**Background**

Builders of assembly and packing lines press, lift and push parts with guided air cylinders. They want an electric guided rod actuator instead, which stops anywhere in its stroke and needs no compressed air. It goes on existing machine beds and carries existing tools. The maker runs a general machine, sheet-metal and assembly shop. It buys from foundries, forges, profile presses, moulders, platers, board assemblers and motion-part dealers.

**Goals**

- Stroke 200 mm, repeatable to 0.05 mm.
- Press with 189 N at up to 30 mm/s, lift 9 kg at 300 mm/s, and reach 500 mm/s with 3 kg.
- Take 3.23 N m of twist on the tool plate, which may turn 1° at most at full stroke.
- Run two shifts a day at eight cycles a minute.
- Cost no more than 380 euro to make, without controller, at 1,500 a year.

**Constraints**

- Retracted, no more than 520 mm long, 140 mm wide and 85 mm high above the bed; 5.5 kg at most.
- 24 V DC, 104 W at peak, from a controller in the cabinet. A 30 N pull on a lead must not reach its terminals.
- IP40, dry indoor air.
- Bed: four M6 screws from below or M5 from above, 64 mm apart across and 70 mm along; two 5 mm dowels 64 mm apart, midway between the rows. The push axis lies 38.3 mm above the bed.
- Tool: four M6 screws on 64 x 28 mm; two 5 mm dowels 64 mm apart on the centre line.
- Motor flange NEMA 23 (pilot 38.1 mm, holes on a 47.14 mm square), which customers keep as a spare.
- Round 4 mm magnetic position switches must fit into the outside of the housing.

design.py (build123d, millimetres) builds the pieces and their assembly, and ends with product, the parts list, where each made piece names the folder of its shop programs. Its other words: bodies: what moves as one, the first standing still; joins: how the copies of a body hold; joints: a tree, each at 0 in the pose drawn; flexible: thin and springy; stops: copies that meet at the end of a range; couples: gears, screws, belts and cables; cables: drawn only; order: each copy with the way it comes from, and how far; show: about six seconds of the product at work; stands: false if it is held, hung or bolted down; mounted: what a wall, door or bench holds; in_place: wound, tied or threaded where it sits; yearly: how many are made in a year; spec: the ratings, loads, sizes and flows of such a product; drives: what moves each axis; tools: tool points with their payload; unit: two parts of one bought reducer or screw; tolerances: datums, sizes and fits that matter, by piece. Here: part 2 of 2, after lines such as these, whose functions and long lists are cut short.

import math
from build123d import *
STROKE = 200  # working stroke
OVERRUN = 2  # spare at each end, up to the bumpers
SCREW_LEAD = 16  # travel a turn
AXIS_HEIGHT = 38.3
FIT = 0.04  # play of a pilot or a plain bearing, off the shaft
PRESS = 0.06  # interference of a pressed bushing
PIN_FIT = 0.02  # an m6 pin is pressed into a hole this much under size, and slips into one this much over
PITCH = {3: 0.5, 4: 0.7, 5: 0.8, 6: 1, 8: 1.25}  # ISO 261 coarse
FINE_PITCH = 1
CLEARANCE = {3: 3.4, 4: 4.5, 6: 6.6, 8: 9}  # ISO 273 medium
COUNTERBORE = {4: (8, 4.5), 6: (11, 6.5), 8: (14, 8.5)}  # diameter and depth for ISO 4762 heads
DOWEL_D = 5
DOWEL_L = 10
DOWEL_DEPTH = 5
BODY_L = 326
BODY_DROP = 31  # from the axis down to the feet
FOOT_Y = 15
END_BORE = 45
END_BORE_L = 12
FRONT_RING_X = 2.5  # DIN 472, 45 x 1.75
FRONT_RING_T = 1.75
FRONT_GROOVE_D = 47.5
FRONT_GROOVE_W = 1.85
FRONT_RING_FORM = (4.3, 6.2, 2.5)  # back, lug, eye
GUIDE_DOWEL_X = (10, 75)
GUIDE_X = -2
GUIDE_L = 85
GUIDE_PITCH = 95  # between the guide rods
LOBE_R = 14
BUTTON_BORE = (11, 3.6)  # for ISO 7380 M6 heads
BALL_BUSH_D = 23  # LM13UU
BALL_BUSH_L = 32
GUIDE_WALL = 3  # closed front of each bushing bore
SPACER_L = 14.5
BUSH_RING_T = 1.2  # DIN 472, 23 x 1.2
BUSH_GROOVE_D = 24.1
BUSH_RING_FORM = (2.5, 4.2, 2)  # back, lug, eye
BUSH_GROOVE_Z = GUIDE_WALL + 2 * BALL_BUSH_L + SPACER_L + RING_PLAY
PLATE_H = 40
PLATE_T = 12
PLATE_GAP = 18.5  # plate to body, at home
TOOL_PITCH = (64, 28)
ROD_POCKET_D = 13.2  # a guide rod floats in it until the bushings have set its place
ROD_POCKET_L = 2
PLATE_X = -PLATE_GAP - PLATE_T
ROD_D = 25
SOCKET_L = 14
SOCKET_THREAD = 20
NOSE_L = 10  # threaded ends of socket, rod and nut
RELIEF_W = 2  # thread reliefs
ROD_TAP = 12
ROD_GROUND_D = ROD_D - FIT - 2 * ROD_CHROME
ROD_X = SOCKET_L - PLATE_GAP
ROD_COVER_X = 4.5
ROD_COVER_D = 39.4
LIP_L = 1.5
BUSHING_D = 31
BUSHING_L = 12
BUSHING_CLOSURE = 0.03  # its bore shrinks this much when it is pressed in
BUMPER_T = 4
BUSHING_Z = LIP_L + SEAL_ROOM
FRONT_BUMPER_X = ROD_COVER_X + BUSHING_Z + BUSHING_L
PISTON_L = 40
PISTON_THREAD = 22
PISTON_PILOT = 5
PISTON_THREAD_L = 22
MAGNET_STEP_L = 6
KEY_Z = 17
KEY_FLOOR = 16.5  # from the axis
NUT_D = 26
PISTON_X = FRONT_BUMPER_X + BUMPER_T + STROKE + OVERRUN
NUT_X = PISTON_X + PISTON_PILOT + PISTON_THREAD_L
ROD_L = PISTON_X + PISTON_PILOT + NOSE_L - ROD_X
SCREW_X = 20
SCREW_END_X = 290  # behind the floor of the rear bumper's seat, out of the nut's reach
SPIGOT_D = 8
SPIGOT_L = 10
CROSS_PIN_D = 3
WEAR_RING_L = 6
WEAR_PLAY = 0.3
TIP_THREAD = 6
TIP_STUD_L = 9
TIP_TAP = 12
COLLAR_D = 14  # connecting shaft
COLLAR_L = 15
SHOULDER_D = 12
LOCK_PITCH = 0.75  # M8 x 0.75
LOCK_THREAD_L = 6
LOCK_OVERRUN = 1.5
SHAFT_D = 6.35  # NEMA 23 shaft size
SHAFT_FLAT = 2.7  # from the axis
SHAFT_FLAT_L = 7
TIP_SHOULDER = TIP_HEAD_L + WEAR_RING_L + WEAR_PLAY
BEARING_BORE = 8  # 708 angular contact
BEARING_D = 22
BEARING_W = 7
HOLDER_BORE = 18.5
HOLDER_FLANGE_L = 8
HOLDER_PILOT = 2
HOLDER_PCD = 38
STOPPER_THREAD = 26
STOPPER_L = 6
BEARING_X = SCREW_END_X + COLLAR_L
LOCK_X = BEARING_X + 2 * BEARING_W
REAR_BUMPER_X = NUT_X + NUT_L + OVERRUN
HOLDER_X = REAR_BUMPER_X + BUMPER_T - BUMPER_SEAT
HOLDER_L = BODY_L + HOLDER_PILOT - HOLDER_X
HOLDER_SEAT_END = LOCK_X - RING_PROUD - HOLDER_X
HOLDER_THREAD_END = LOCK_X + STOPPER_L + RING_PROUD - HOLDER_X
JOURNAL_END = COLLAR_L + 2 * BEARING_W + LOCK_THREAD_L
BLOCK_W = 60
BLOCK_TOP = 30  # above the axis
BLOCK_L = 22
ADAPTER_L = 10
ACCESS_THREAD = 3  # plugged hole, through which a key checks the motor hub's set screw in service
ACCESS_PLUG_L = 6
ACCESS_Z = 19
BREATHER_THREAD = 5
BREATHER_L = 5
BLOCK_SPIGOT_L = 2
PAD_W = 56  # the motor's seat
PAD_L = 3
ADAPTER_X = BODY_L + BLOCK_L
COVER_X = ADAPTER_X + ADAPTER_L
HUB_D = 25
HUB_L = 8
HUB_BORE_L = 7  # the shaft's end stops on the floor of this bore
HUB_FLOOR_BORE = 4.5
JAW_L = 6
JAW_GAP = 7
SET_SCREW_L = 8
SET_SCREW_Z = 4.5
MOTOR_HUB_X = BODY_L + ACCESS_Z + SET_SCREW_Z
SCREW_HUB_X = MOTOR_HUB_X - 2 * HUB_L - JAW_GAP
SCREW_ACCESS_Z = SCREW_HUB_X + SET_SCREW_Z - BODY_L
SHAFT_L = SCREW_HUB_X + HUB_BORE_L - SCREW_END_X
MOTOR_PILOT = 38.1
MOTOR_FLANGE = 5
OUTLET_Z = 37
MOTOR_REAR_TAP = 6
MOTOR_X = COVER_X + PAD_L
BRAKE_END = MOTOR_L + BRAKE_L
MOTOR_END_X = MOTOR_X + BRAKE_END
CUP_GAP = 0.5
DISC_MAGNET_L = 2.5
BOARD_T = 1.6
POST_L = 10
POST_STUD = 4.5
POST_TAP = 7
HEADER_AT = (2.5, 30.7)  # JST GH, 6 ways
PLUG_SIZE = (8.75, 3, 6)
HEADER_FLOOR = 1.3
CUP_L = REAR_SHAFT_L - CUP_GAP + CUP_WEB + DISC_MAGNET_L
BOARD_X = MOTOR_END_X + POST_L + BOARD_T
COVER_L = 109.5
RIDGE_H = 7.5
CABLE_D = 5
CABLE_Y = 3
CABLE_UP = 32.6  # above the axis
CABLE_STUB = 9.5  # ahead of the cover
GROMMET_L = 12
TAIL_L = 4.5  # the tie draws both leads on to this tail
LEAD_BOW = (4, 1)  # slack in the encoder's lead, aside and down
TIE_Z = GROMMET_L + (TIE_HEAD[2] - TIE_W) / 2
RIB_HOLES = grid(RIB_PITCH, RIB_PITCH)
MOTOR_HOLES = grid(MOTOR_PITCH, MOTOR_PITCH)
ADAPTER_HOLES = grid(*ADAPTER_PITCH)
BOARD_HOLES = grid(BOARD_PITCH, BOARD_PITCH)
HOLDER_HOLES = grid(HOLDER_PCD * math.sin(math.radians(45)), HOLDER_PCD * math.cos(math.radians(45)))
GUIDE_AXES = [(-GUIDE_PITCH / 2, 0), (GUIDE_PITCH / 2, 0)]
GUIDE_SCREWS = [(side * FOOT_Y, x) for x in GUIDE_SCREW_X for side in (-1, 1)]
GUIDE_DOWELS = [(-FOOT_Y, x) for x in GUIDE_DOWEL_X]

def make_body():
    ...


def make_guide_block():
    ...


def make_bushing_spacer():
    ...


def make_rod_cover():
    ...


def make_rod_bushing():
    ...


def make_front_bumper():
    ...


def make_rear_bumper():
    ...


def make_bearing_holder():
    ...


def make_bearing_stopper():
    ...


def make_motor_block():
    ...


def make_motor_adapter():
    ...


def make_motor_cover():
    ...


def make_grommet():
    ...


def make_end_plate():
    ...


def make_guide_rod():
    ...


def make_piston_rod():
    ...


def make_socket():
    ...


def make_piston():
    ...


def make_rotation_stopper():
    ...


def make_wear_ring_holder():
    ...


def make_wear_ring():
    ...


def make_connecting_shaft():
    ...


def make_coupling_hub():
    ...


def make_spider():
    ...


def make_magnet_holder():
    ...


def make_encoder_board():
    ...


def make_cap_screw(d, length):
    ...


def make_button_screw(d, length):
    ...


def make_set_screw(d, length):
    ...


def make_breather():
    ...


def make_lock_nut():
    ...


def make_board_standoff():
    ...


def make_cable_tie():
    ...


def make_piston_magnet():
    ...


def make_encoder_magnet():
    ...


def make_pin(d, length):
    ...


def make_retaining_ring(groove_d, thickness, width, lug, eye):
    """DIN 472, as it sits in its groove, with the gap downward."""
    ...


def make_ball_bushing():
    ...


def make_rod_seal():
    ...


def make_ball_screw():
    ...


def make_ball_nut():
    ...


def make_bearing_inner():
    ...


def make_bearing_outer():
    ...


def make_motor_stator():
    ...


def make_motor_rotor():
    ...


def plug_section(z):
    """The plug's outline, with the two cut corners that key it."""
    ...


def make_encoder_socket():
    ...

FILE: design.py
def make_encoder_plug():
    with BuildPart() as plug:
        extrude(plug_section(0), PLUG_SIZE[2])
    return plug.part


# ======== Places

def at(x, y=0, z=0, turn=0):
    """A piece whose z points to the motor, at a station and an offset from the rod's axis."""
    return Location((x, y, AXIS_HEIGHT + z)) * Plane.YZ.location * Rotation(0, 0, turn)


def facing_front(x, y=0, z=0):
    return at(x, y, z) * Rotation(0, 180, 0)


def facing_down(x, y, z):
    return Location((x, y, z), (180, 0, 0))


if __name__ == "__main__":
    guide_rod, ball_bushing, spacer = make_guide_rod(), make_ball_bushing(), make_bushing_spacer()
    bushing_ring = make_retaining_ring(BUSH_GROOVE_D, BUSH_RING_T, *BUSH_RING_FORM)
    key, hub, set_screw, dowel = make_rotation_stopper(), make_coupling_hub(), make_set_screw(4, SET_SCREW_L), make_pin(DOWEL_D, DOWEL_L)
    inner, outer, post = make_bearing_inner(), make_bearing_outer(), make_board_standoff()
    m3x6, m3x16, m4x16 = make_cap_screw(3, 6), make_cap_screw(3, 16), make_cap_screw(4, 16)
    m6x16, m6x25, button = make_cap_screw(6, 16), make_cap_screw(6, 25), make_button_screw(6, 12)
    hubs = [at(SCREW_HUB_X, turn=-90), facing_front(MOTOR_HUB_X)]
    board = facing_front(BOARD_X)
    assembly = Compound(children=[
        at(0) * make_body(),  # Body-1
        at(GUIDE_X) * make_guide_block(),  # Guide block-1
        *[Location((x, y, AXIS_HEIGHT - BODY_DROP + DOWEL_DEPTH - DOWEL_L)) * dowel for y, x in GUIDE_DOWELS],  # Guide dowel
        *[facing_down(x, y, BUTTON_BORE[1]) * button for y, x in GUIDE_SCREWS],  # Guide block screw with thread lock
        *[at(GUIDE_X + GUIDE_WALL + z, y) * ball_bushing for z in (0, BALL_BUSH_L + SPACER_L) for y, _ in GUIDE_AXES],  # Ball bushing
        *[at(GUIDE_X + GUIDE_WALL + BALL_BUSH_L, y) * spacer for y, _ in GUIDE_AXES],  # Bushing spacer
        *[at(GUIDE_X + BUSH_GROOVE_Z, y) * bushing_ring for y, _ in GUIDE_AXES],  # Bushing retaining ring
        at(ROD_COVER_X) * make_rod_cover(),  # Rod cover-1
        at(ROD_COVER_X + LIP_L) * make_rod_seal(),  # Rod seal-1
        at(ROD_COVER_X + BUSHING_Z) * make_rod_bushing(),  # Rod bushing-1
        facing_front(FRONT_BUMPER_X + BUMPER_T) * make_front_bumper(),  # Front bumper-1
        at(FRONT_RING_X + FRONT_GROOVE_W - FRONT_RING_T) * make_retaining_ring(FRONT_GROOVE_D, FRONT_RING_T, *FRONT_RING_FORM),  # Front retaining ring-1
        at(HOLDER_X) * make_bearing_holder(),  # Bearing holder-1
        at(REAR_BUMPER_X) * make_rear_bumper(),  # Rear bumper-1
        *[at(BEARING_X + k * BEARING_W) * outer for k in range(2)],  # Bearing outer ring
        at(LOCK_X) * make_bearing_stopper(),  # Bearing stopper-1
        *[facing_front(HOLDER_X + HOLDER_L - HOLDER_FLANGE_L, y, z) * m3x16 for y, z in HOLDER_HOLES],  # Holder screw with thread lock
        at(BODY_L) * make_motor_block(),  # Motor block-1
        at(BODY_L + ACCESS_Z, -BLOCK_W / 2) * Rotation(0, -90, 0) * make_set_screw(ACCESS_THREAD, ACCESS_PLUG_L),  # Key hole plug with thread lock-1
        facing_down(BODY_L + SCREW_ACCESS_Z, 0, AXIS_HEIGHT - BODY_DROP) * make_breather(),  # Breather plug with thread lock-1
        *[at(ADAPTER_X - COUNTERBORE[6][1], y, z) * m6x25 for y, z in RIB_HOLES],  # Motor block screw
        at(ADAPTER_X) * make_motor_adapter(),  # Motor adapter-1
        *[at(MOTOR_X - COUNTERBORE[4][1], y, z) * m4x16 for y, z in ADAPTER_HOLES],  # Adapter screw
        at(MOTOR_X) * make_motor_stator(),  # Motor stator-1
        *[at(MOTOR_X + MOTOR_FLANGE, y, z) * m4x16 for y, z in MOTOR_HOLES],  # Motor screw with thread lock
        *[at(MOTOR_END_X, y, z) * post for y, z in BOARD_HOLES],  # Board standoff with thread lock
        board * make_encoder_board(),  # Encoder board-1
        *[at(BOARD_X, y, z) * m3x6 for y, z in BOARD_HOLES],  # Board screw with thread lock
        board * Location((*HEADER_AT, BOARD_T)) * make_encoder_socket(),  # Encoder socket-1
        board * Location((*HEADER_AT, BOARD_T + HEADER_FLOOR)) * make_encoder_plug(),  # Encoder plug-1
        at(COVER_X) * make_grommet(),  # Grommet-1
        at(COVER_X + TIE_Z, 0, CABLE_UP) * make_cable_tie(),  # Cable tie-1
        at(COVER_X) * make_motor_cover(),  # Motor cover-1
        at(PLATE_X) * make_end_plate(),  # End plate-1
        *[at(-PLATE_GAP - ROD_POCKET_L, y) * guide_rod for y, _ in GUIDE_AXES],  # Guide rod
        *[facing_front(PLATE_X + COUNTERBORE[6][1], y) * m6x16 for y, _ in GUIDE_AXES],  # Guide rod screw with thread lock
        facing_front(PLATE_X + COUNTERBORE[8][1]) * make_cap_screw(8, 12),  # Plate screw with thread lock-1
        at(-PLATE_GAP) * make_socket(),  # Socket-1
        at(ROD_X) * make_piston_rod(),  # Piston rod-1
        at(PISTON_X) * make_piston(),  # Piston-1
        *[Location((PISTON_X + KEY_Z, 0, AXIS_HEIGHT), (angle, 0, 0)) * Location((0, 0, KEY_FLOOR)) * key for angle in (0, 180)],  # Rotation stopper
        at(PISTON_X + PISTON_L - MAGNET_STEP_L) * make_piston_magnet(),  # Piston magnet-1
        at(NUT_X) * make_ball_nut(),  # Ball nut-1
        at(SCREW_X) * make_ball_screw(),  # Ball screw-1
        at(SCREW_X - TIP_SHOULDER) * make_wear_ring_holder(),  # Wear ring holder-1
        at(SCREW_X - WEAR_PLAY - WEAR_RING_L) * make_wear_ring(),  # Wear ring-1
        at(SCREW_END_X) * make_connecting_shaft(),  # Connecting shaft-1
        Location((SCREW_END_X + SPIGOT_L / 2, 0, AXIS_HEIGHT - COLLAR_D / 2)) * make_pin(CROSS_PIN_D, COLLAR_D),  # Parallel pin-1
        *[at(BEARING_X + k * BEARING_W) * inner for k in range(2)],  # Bearing inner ring
        at(LOCK_X) * make_lock_nut(),  # Lock nut-1
        *[place * hub for place in hubs],  # Coupling hub
        *[place * Location((SHAFT_FLAT + SET_SCREW_L, 0, SET_SCREW_Z), (0, 90, 0)) * set_screw for place in hubs],  # Hub set screw with thread lock
        at(SCREW_HUB_X + HUB_L + (JAW_GAP - JAW_L) / 2) * make_spider(),  # Spider-1
        at(MOTOR_X) * make_motor_rotor(),  # Motor rotor-1
        at(MOTOR_END_X + CUP_GAP) * make_magnet_holder(),  # Magnet holder-1
        at(MOTOR_END_X + CUP_GAP + CUP_L - DISC_MAGNET_L) * make_encoder_magnet(),  # Encoder magnet-1
    ])


def copies(name, count):
    return [f"{name}-{k + 1}" for k in range(count)]


def made(name, material, finish, **more):
    return {name: {"folder": name.lower().replace(" ", "_"), "material": material, "finish": finish, **more}}


def thread(male, d, pitch, start, end, x=0, y=0):
    return {"male": male, "d": d, "pitch": pitch, "from": [x, y, start], "to": [x, y, end]}


def put(*names, way=None, travel=None):
    return {"put": list(names), **({"from": way, "travel": travel} if way else {})}


def lead(y, *onward):
    """A lead from the cable ridge's mouth through grommet and tie, and onward by (x, y, up) to its end under the cover."""
    points = [(COVER_X - CABLE_STUB, y, CABLE_UP), (TAIL_X, y, CABLE_UP), *onward]
    return {"d": CABLE_D, "finish": "white plastic", "through": [["frame", [x, y, AXIS_HEIGHT + z], REAR] for x, y, z in points]}


def drawing(datums, *features):
    return {"general": "ISO 2768-mK", "datums": datums, "features": list(features)}


def hole(d, z, size="H7", x=0, y=0, **more):
    return {"at": [x, y, z], "d": d, "size": size, **more}


def pilot(d, z, size="h7", **more):
    return {"at": [d / 2, 0, z], "size": size, **more}


def level(at, place):
    return {"at": at, "place": place}


FRONT, REAR, UP, DOWN, NEAR = [-1, 0, 0], [1, 0, 0], [0, 0, 1], [0, 0, -1], [0, -1, 0]
EXTRUDED, BAR = "aluminium 6063-T6", "aluminium 6061-T6"
MOTOR = "NEMA 23 hybrid stepper motor, 56.4 x 52, 24 V 4.2 A 1.2 N m, 0.4 ohm 1.3 mH, double shaft, front 18.5 +-0.2, with spring-applied brake 50 x 36, 24 V 10 W 1 N m, and one lead for both"
BALL_SCREW = "rolled ball screw 12 x 16 C7 with threaded nut, ends annealed and machined, spigot ground"
BEARING = "angular contact ball bearing 708, 8 x 22 x 7, matched pair"
PUSH = 189  # N
TWIST = 3.23  # N m allowed on the plate
MOTOR_TORQUE = 1.2  # N m
TOOL_POINT = [PLATE_X, 0, AXIS_HEIGHT]
TAIL_X = COVER_X + GROMMET_L + TAIL_L
PLUG_X = BOARD_X - BOARD_T - HEADER_FLOOR - PLUG_SIZE[2]

product = {
    "name": "Electric guided rod actuator",
    "yearly": 1500,
    "pieces": {
        **made("Body", EXTRUDED, "aluminium"),
        **made("Guide block", EXTRUDED, "aluminium"),
        **made("End plate", BAR, "aluminium"),
        **made("Guide rod", "hardened shaft steel", "chrome"),  # the shafting comes chromed and ground to g6
        **made("Bushing spacer", BAR, "aluminium"),
        **made("Rod cover", BAR, "aluminium"),
        **made("Rod bushing", "phosphor bronze", "bronze"),
        **made("Front bumper", "TPU", "#d8c690 plastic"),
        **made("Rear bumper", "TPU", "#d8c690 plastic"),
        **made("Bearing holder", BAR, "aluminium", threads=[thread(False, STOPPER_THREAD, FINE_PITCH, HOLDER_THREAD_END, HOLDER_SEAT_END + RELIEF_W)]),
        **made("Bearing stopper", BAR, "aluminium", threads=[thread(True, STOPPER_THREAD, FINE_PITCH, 0, STOPPER_L)]),
        **made("Motor block", EXTRUDED, "black anodised"),
        **made("Motor adapter", EXTRUDED, "black anodised"),
        **made("Motor cover", "PC-ABS", "#b9b2a0 plastic"),
        **made("Grommet", "TPE", "#b9b2a0 plastic"),
        **made("Encoder board", "FR4", "green plastic"),
        **made("Socket", "free-cutting steel 11SMnPb30", "nickel", threads=[thread(True, SOCKET_THREAD, FINE_PITCH, SOCKET_L + NOSE_L, SOCKET_L + RELIEF_W)]),
        **made("Piston rod", "stainless steel 304", "chrome", threads=[thread(False, SOCKET_THREAD, FINE_PITCH, 0, ROD_TAP),
                                                                       thread(True, PISTON_THREAD, FINE_PITCH, ROD_L, ROD_L - NOSE_L + RELIEF_W)]),
        **made("Piston", BAR, "aluminium", threads=[thread(False, PISTON_THREAD, FINE_PITCH, PISTON_PILOT, PISTON_PILOT + PISTON_THREAD_L)]),
        **made("Rotation stopper", "acetal (POM)", "white plastic"),
        **made("Wear ring holder", "stainless steel 303", "stainless steel", threads=[
            thread(True, TIP_THREAD, PITCH[TIP_THREAD], TIP_SHOULDER + TIP_STUD_L, TIP_SHOULDER + RELIEF_W)]),
        **made("Wear ring", "acetal (POM)", "white plastic"),
        **made("Connecting shaft", "free-cutting steel 11SMnPb30", "nickel", threads=[thread(True, BEARING_BORE, LOCK_PITCH, JOURNAL_END, JOURNAL_END - LOCK_THREAD_L - LOCK_OVERRUN)]),
        **made("Coupling hub", BAR, "aluminium"),
        **made("Spider", "rubber NBR", "black rubber"),  # 90 Shore A; its four preloaded legs have no backlash, and give 0.03 mm of stroke at the full push
        **made("Magnet holder", BAR, "aluminium"),
        "Motor stator": {"bought": MOTOR, "finish": "black paint", "material": "steel", "grams": 910,
                         "threads": [thread(False, 3, PITCH[3], BRAKE_END, BRAKE_END - MOTOR_REAR_TAP, x, y) for x, y in BOARD_HOLES]},
        "Motor rotor": {"bought": MOTOR, "finish": "steel", "material": "steel", "grams": 200},
        "Ball screw": {"bought": BALL_SCREW, "finish": "steel", "material": "alloy steel", "grams": 215,
                       "threads": [thread(False, TIP_THREAD, PITCH[TIP_THREAD], 0, TIP_TAP)]},
        "Ball nut": {"bought": BALL_SCREW, "finish": "steel", "material": "alloy steel", "grams": 100,
                     "threads": [thread(True, PISTON_THREAD, FINE_PITCH, -NOSE_L, -RELIEF_W)]},
        "Bearing outer ring": {"bought": BEARING, "finish": "steel", "material": "bearing steel", "grams": 7},
        "Bearing inner ring": {"bought": BEARING, "finish": "steel", "material": "bearing steel", "grams": 5},
        "Ball bushing": {"bought": "linear ball bushing LM13UU, 13 x 23 x 32", "finish": "steel", "material": "bearing steel", "grams": 43},
        "Bushing retaining ring": {"bought": "retaining ring DIN 472 23 x 1.2", "finish": "blackened steel", "material": "spring steel", "grams": 1.3, "flexible": True},
        "Front retaining ring": {"bought": "retaining ring DIN 472 45 x 1.75", "finish": "blackened steel", "material": "spring steel", "grams": 6, "flexible": True},
        "Rod seal": {"bought": "U-cup rod seal 25 x 29 x 3.5, NBR", "finish": "black rubber", "material": "rubber NBR", "grams": 0.7},
        "Piston magnet": {"bought": "bonded ring magnet 38 x 32 x 4", "finish": "dark grey plastic", "material": "bonded ferrite", "grams": 5},
        "Encoder magnet": {"bought": "diametric encoder magnet 6 x 2.5, NdFeB", "finish": "nickel", "material": "NdFeB", "grams": 0.5},
        "Encoder socket": {"bought": "JST GH socket BM06B-GHS-TBT, 6 ways, 1 A", "finish": "white plastic", "material": "PA9T", "grams": 0.3},
        "Encoder plug": {"bought": "JST GH keyed plug GHR-06V-S, 6 ways, 1 A", "finish": "white plastic", "material": "PBT", "grams": 0.2},
        "Cable tie": {"bought": "cable tie 100 x 2.5, 80 N, heat-stabilised PA66", "finish": "black plastic", "material": "PA66", "grams": 0.2},
        "Board standoff with thread lock": {"bought": "hexagon standoff M3 x 10, male-female", "finish": "brass", "material": "brass", "grams": 2,
                                            "threads": [thread(True, 3, PITCH[3], 0, -POST_STUD), thread(False, 3, PITCH[3], POST_L, POST_L - POST_TAP)]},
        "Breather plug with thread lock": {"bought": "sintered bronze breather plug M5 x 5, slotted, flush", "finish": "bronze", "material": "sintered bronze", "grams": 0.6,
                                           "threads": [thread(True, BREATHER_THREAD, PITCH[BREATHER_THREAD], 0, -BREATHER_L)]},
        "Key hole plug with thread lock": {"bought": "ISO4026 M3x6"},
        "Guide dowel": {"bought": "ISO2338 5x10"},
        "Parallel pin": {"bought": "dowel pin ISO 8734 3 m6 x 14, hardened and ground", "finish": "steel", "material": "hardened steel", "grams": 0.8},
        "Guide block screw with thread lock": {"bought": "ISO7380 M6x12"},
        "Holder screw with thread lock": {"bought": "ISO4762 M3x16"},
        "Board screw with thread lock": {"bought": "ISO4762 M3x6"},
        "Motor block screw": {"bought": "ISO4762 M6x25"},
        "Adapter screw": {"bought": "ISO4762 M4x16"},
        "Motor screw with thread lock": {"bought": "ISO4762 M4x16"},
        "Guide rod screw with thread lock": {"bought": "ISO4762 M6x16", "finish": "nickel"},
        "Plate screw with thread lock": {"bought": "ISO4762 M8x12", "finish": "nickel"},
        "Hub set screw with thread lock": {"bought": "ISO4026 M4x8"},
        "Lock nut": {"bought": "ISO4035 M8x0.75"},
    },
    "bodies": {
        "frame": ["Body-1"],
        "slide": ["End plate-1", *copies("Guide rod", 2), *copies("Guide rod screw with thread lock", 2), "Plate screw with thread lock-1", "Socket-1", "Piston rod-1",
                  "Piston-1", *copies("Rotation stopper", 2), "Piston magnet-1", "Ball nut-1"],
        # The wear ring floats on its holder and needn't turn with it
        "spindle": ["Ball screw-1", "Wear ring holder-1", "Wear ring-1", "Connecting shaft-1", "Parallel pin-1", *copies("Bearing inner ring", 2),
                    "Lock nut-1", *copies("Coupling hub", 2), *copies("Hub set screw with thread lock", 2), "Spider-1", "Motor rotor-1", "Magnet holder-1", "Encoder magnet-1"],
    },
    "joins": [
        *[[dowel, "Body-1", "press"] for dowel in copies("Guide dowel", 2)],
        *[[clip, "Guide block-1", "snap"] for clip in copies("Bushing retaining ring", 2)],
        ["Front retaining ring-1", "Body-1", "snap"],
        ["Rod bushing-1", "Rod cover-1", "press"],
        # The screw's spigot is bonded in the shaft, square on its shoulder. With the nut run forward and wrapped, it is then drilled and reamed through the collar's hole.
        # The pin, pressed flush through both, locks it against pull and torque without play.
        ["Ball screw-1", "Connecting shaft-1", "glue"],
        ["Parallel pin-1", "Connecting shaft-1", "press"],
        ["Parallel pin-1", "Ball screw-1", "press"],
        ["Front bumper-1", "Rod cover-1", "snap"],
        ["Rear bumper-1", "Bearing holder-1", "snap"],
        # Anaerobic adhesive locks the threads that the reversing screw could work loose.
        ["Ball nut-1", "Piston-1", "glue"],
        ["Piston rod-1", "Piston-1", "glue"],
        ["Socket-1", "Piston rod-1", "glue"],
        ["Wear ring holder-1", "Ball screw-1", "glue"],
        ["Lock nut-1", "Connecting shaft-1", "glue"],
        ["Bearing stopper-1", "Bearing holder-1", "glue"],
        # The magnets and their holder are bonded.
        ["Piston magnet-1", "Piston-1", "glue"],
        ["Magnet holder-1", "Motor rotor-1", "glue"],
        ["Encoder magnet-1", "Magnet holder-1", "glue"],
        ["Encoder socket-1", "Encoder board-1", "solder"],
        ["Encoder plug-1", "Encoder socket-1", "snap"],  # by the plug's own latch, which is left undrawn
        ["Motor cover-1", "Motor adapter-1", "snap"],  # a blade in a slit lifts each barb out of its groove
        ["Cable tie-1", "Grommet-1", "tie"],  # a pull on a lead goes through the tie and the grommet's foot into the adapter
    ],
    "joints": [
        {"name": "stroke", "type": "slide", "on": "frame", "moves": "slide", "at": [0, 0, AXIS_HEIGHT], "axis": FRONT, "range": [-OVERRUN, STROKE + OVERRUN]},
        {"name": "screw", "type": "hinge", "on": "frame", "moves": "spindle", "at": [BEARING_X + BEARING_W, 0, AXIS_HEIGHT], "axis": REAR},
    ],
    "stops": [
        {"joint": "stroke", "at": -OVERRUN, "between": ["Ball nut-1", "Rear bumper-1"]},
        {"joint": "stroke", "at": STROKE + OVERRUN, "between": ["Piston-1", "Front bumper-1"]},
    ],
    "couples": [{"follows": "screw", "drive": "stroke", "ratio": 360 / SCREW_LEAD, "between": ["Ball screw-1", "Ball nut-1"], "unit": True}],
    # The peak is the motor's holding torque through the screw, at 80% efficiency, at a standstill. It pushes at 30 mm/s or less.
    # On 24 V the thrust falls with speed, to about 150 N at 330 mm/s and 90 N at 500 mm/s: 9 kg is lifted at up to 300 mm/s, 3 kg at 500 mm/s.
    "drives": [{"joint": "stroke", "by": ["Motor stator-1", "Motor rotor-1"], "rated": PUSH, "peak": 2 * PUSH, "speed": 500, "brake": True}],
    "tools": [{"on": "End plate-1", "at": TOOL_POINT, "payload_kg": 9}],  # lifted; it moves 30 kg on the level if an outside guide bears the weight
    # Supply rails, both from the separate controller, whose 24 V stop input cuts the drive and the brake's supply:
    #   24 V, 4.2 A a phase, 104 W at peak: the controller's two bridges -> motor lead (A, /A, B, /B, 0.5 mm2 each) -> motor windings.
    #   24 V, 10 W, within the same peak: the controller's brake output -> two more cores of the motor lead -> brake, which grips when they are dead.
    #   5 V, 0.15 A: the controller -> encoder lead (5 V, ground) -> encoder plug -> encoder board.
    # Signals: encoder board, 800 counts a turn -> RS-422 pairs A, /A, B, /B in the encoder lead -> the controller's counter.
    # There is no fan or switch. Both leads run on for 300 mm to keyed plugs, but are cut short outside the grommet
    "cables": [
        lead(CABLE_Y, (MOTOR_X + OUTLET_Z, CABLE_Y, CABLE_UP)),
        lead(-CABLE_Y, ((TAIL_X + PLUG_X) / 2, -CABLE_Y - LEAD_BOW[0], CABLE_UP - LEAD_BOW[1]), (PLUG_X, -HEADER_AT[0], HEADER_AT[1])),
    ],
    "order": [
        {"group": "rod cover", "steps": [
            put("Rod cover-1"), put("Rod seal-1", way=REAR, travel=25), put("Rod bushing-1", way=REAR, travel=20), put("Front bumper-1", way=REAR, travel=10)]},
        {"group": "piston", "steps": [
            put("Piston-1"), put("Piston magnet-1", way=REAR, travel=15),
            put("Rotation stopper-1", way=UP, travel=10), put("Rotation stopper-2", way=DOWN, travel=10)]},  # grease holds them until the body does
        {"group": "bearing unit", "steps": [
            put("Bearing holder-1"), put("Rear bumper-1", way=FRONT, travel=10),
            put("Bearing outer ring-1", "Bearing inner ring-1", way=REAR, travel=35), put("Bearing outer ring-2", "Bearing inner ring-2", way=REAR, travel=30),
            put("Bearing stopper-1", way=REAR, travel=20), put("Motor block-1", way=REAR, travel=15), put(*copies("Holder screw with thread lock", 4), way=FRONT, travel=60)]},
        {"group": "cartridge", "steps": [
            put("Ball screw-1", "Ball nut-1"), put("Connecting shaft-1", way=REAR, travel=20), put("Parallel pin-1", way=UP, travel=20),
            put("@piston", way=FRONT, travel=260), put("Wear ring-1", way=FRONT, travel=10), put("Wear ring holder-1", way=FRONT, travel=25),
            put("Piston rod-1", way=FRONT, travel=245), put("Socket-1", way=FRONT, travel=20),
            put("@bearing unit", way=REAR, travel=60), put("Lock nut-1", way=REAR, travel=45),
            # Each hub is pushed home on the end of its shaft and locked on the flat before the two meet; this one through the breather's hole.
            put("Coupling hub-1", way=REAR, travel=35), put("Hub set screw with thread lock-1", way=DOWN, travel=35)]},
        # The board comes from its test with the sensor programmed to 800 counts a turn.
        {"group": "board", "steps": [put("Encoder board-1"), put("Encoder socket-1", way=FRONT, travel=10), put("Encoder plug-1", way=FRONT, travel=10)]},
        {"group": "motor", "steps": [
            put("Motor stator-1", "Motor rotor-1"), put("Coupling hub-2", way=FRONT, travel=20), put("Hub set screw with thread lock-2", way=NEAR, travel=15),
            put("Magnet holder-1", way=REAR, travel=10), put("Encoder magnet-1", way=REAR, travel=10),
            put(*copies("Board standoff with thread lock", 4), way=REAR, travel=15), put("@board", way=REAR, travel=20), put(*copies("Board screw with thread lock", 4), way=REAR, travel=25)]},
        {"group": "guide", "steps": [
            put("Guide block-1"), put("Ball bushing-1", "Ball bushing-2", way=REAR, travel=90), put(*copies("Bushing spacer", 2), way=REAR, travel=60),
            put("Ball bushing-3", "Ball bushing-4", way=REAR, travel=45), put(*copies("Bushing retaining ring", 2), way=REAR, travel=10)]},
        {"group": "grommet", "steps": [put("Grommet-1"), {**put("Cable tie-1"), "in_place": "tied"}]},  # on the leads
        put("Body-1"),
        put("@cartridge", way=REAR, travel=355),
        put(*copies("Motor block screw", 4), way=REAR, travel=40),
        put("@rod cover", way=FRONT, travel=55),
        put("Front retaining ring-1", way=FRONT, travel=30),
        put("Spider-1", way=REAR, travel=25),
        put("Motor adapter-1", way=REAR, travel=10),
        put(*copies("Adapter screw", 4), way=REAR, travel=30),
        put("@motor", way=REAR, travel=35),
        put(*copies("Motor screw with thread lock", 4), way=REAR, travel=121),
        put("Key hole plug with thread lock-1", way=NEAR, travel=15),
        put("Breather plug with thread lock-1", way=DOWN, travel=15),
        put("@grommet", way=UP, travel=15),
        put("Motor cover-1", way=REAR, travel=116),
        put(*copies("Guide dowel", 2), way=DOWN, travel=15),
        put("@guide", way=DOWN, travel=55),
        put(*copies("Guide block screw with thread lock", 4), way=DOWN, travel=20),
        # The guide rods are screwed to the plate at home, where the bushings set their pitch; the centre screw comes last.
        put(*copies("Guide rod", 2), way=FRONT, travel=330),
        put("End plate-1", way=FRONT, travel=10),
        put(*copies("Guide rod screw with thread lock", 2), way=FRONT, travel=30),
        put("Plate screw with thread lock-1", way=FRONT, travel=30),
    ],
    "show": [
        {"move": {"stroke": STROKE}, "seconds": 1.5},
        {"move": {"stroke": STROKE / 2}, "seconds": 1},
        {"move": {"stroke": 0.8 * STROKE}, "seconds": 2, "steady": True},
        {"move": {"stroke": 0}, "seconds": 1.5},
    ],
    "stands": False,
    "mounted": ["Guide block-1"],
    "spec": {
        "size": [COVER_X + COVER_L - PLATE_X, GUIDE_PITCH + 2 * LOBE_R, AXIS_HEIGHT + BLOCK_TOP + RIDGE_H],
        "grams": 5200, "volts": 24, "watts": 104, "ip": 40,
        "mates": [["Motor adapter-1", "NEMA 23"]],
        "work": [{"drive": "stroke", "by": "motor", "out": "stroke", "travel": STROKE, "newtons": PUSH, "rated": 2 * PUSH}],
        "loads": [
            {"on": "End plate-1", "newtons": PUSH, "way": REAR, "at": TOOL_POINT},
            {"on": "End plate-1", "newtons": round(1000 * TWIST / (GUIDE_PITCH / 2)), "way": DOWN, "at": [PLATE_X, GUIDE_PITCH / 2, AXIS_HEIGHT]},
            {"joint": "screw", "newton_metres": MOTOR_TORQUE},
        ],
    },
    "tolerances": {
        "Body": drawing(
            [[FOOT_Y, -BODY_DROP, BODY_L / 2]],
            *[hole(END_BORE, z, position=0.05) for z in (END_BORE_L - 2, BODY_L - END_BORE_L + 2)],
            *[hole(DOWEL_D - PIN_FIT, z, x=x, y=DOWEL_DEPTH / 2 - BODY_DROP, position=0.05) for x, z in GUIDE_DOWELS]),
        "Guide block": drawing(
            [[0, -AXIS_HEIGHT, GUIDE_L / 2]], level([0, -BODY_DROP, GUIDE_L / 2], 0.03),
            *[hole(BALL_BUSH_D, GUIDE_L / 2, x=x, position=0.05) for x, _ in GUIDE_AXES],
            hole(DOWEL_D + PIN_FIT, GUIDE_DOWEL_X[0] - GUIDE_X, x=-FOOT_Y, y=-(AXIS_HEIGHT + BODY_DROP) / 2, position=0.05)),
        "End plate": drawing(
            [[0, PLATE_H / 4, PLATE_T]], hole(DOWEL_D, DOWEL_DEPTH / 2, "H9", x=-TOOL_PITCH[0] / 2),
            *[hole(ROD_POCKET_D, PLATE_T - ROD_POCKET_L / 2, "H10", x=x, position=0.05) for x, _ in GUIDE_AXES]),
        "Rod cover": drawing(
            [[(END_BORE + ROD_COVER_D) / 4, 0, END_BORE_L - ROD_COVER_X], [(END_BORE - FIT) / 2, 0, BUSHING_Z]],
            pilot(END_BORE - FIT, BUSHING_Z), hole(BUSHING_D, BUSHING_Z + BUSHING_L / 2, position=0.02)),
        "Rod bushing": drawing(
            [[(BUSHING_D + PRESS) / 2, 0, BUSHING_L / 2]], pilot(BUSHING_D + PRESS, BUSHING_L / 2, "js6"), hole(ROD_D + BUSHING_CLOSURE, BUSHING_L / 2)),
        "Piston rod": drawing([[ROD_GROUND_D / 2, 0, ROD_L / 2]], pilot(ROD_GROUND_D, ROD_L / 2, ra=0.4)),
        "Piston": drawing(
            [[ROD_D / 2, 0, PISTON_PILOT / 2]], hole(ROD_D, PISTON_PILOT / 2, "H8"), hole(NUT_D, PISTON_L - MAGNET_STEP_L, "H8", position=0.05)),
        "Connecting shaft": drawing(
            [[(SHOULDER_D + BEARING_BORE) / 4, 0, COLLAR_L], [BEARING_BORE / 2, 0, COLLAR_L + BEARING_W]],
            pilot(BEARING_BORE, COLLAR_L + BEARING_W, "h6", ra=0.8), pilot(SHAFT_D - FIT / 2, SHAFT_L - SHAFT_FLAT_L / 2, position=0.05),
            hole(SPIGOT_D, SPIGOT_L / 4, position=0.02), level([0, 0, SHAFT_L], 0.05)),
        "Bearing holder": drawing(
            [[(END_BORE + HOLDER_PCD + CLEARANCE[3]) / 4, 0, HOLDER_L], [(END_BORE - FIT) / 2, 0, HOLDER_L - HOLDER_FLANGE_L / 2]],
            pilot(END_BORE - FIT, HOLDER_L - HOLDER_FLANGE_L / 2), hole(BEARING_D, BEARING_X + BEARING_W - HOLDER_X, position=0.02, ra=0.8),
            level([(BEARING_D + HOLDER_BORE) / 4, 0, BEARING_X - HOLDER_X], 0.05)),
        "Motor block": drawing(
            [[(BLOCK_W + END_BORE) / 4, 0, 0], [END_BORE / 2, 0, HOLDER_PILOT / 2]],
            hole(END_BORE, HOLDER_PILOT / 2), pilot(MOTOR_PILOT - FIT, BLOCK_L + BLOCK_SPIGOT_L / 2, position=0.05),
            level([(BLOCK_W + MOTOR_PILOT) / 4, 0, BLOCK_L], 0.05)),
        "Motor adapter": drawing(
            [[(BLOCK_W + MOTOR_PILOT) / 4, 0, 0]], hole(MOTOR_PILOT, ADAPTER_L / 2), level([(PAD_W + MOTOR_PILOT) / 4, 0, ADAPTER_L + PAD_L], 0.05)),
        "Coupling hub": drawing([[0, (SHAFT_D + HUB_FLOOR_BORE) / 4, HUB_BORE_L]], hole(SHAFT_D, HUB_BORE_L / 4), level([0, HUB_D / 4, HUB_L], 0.05)),
    },
}
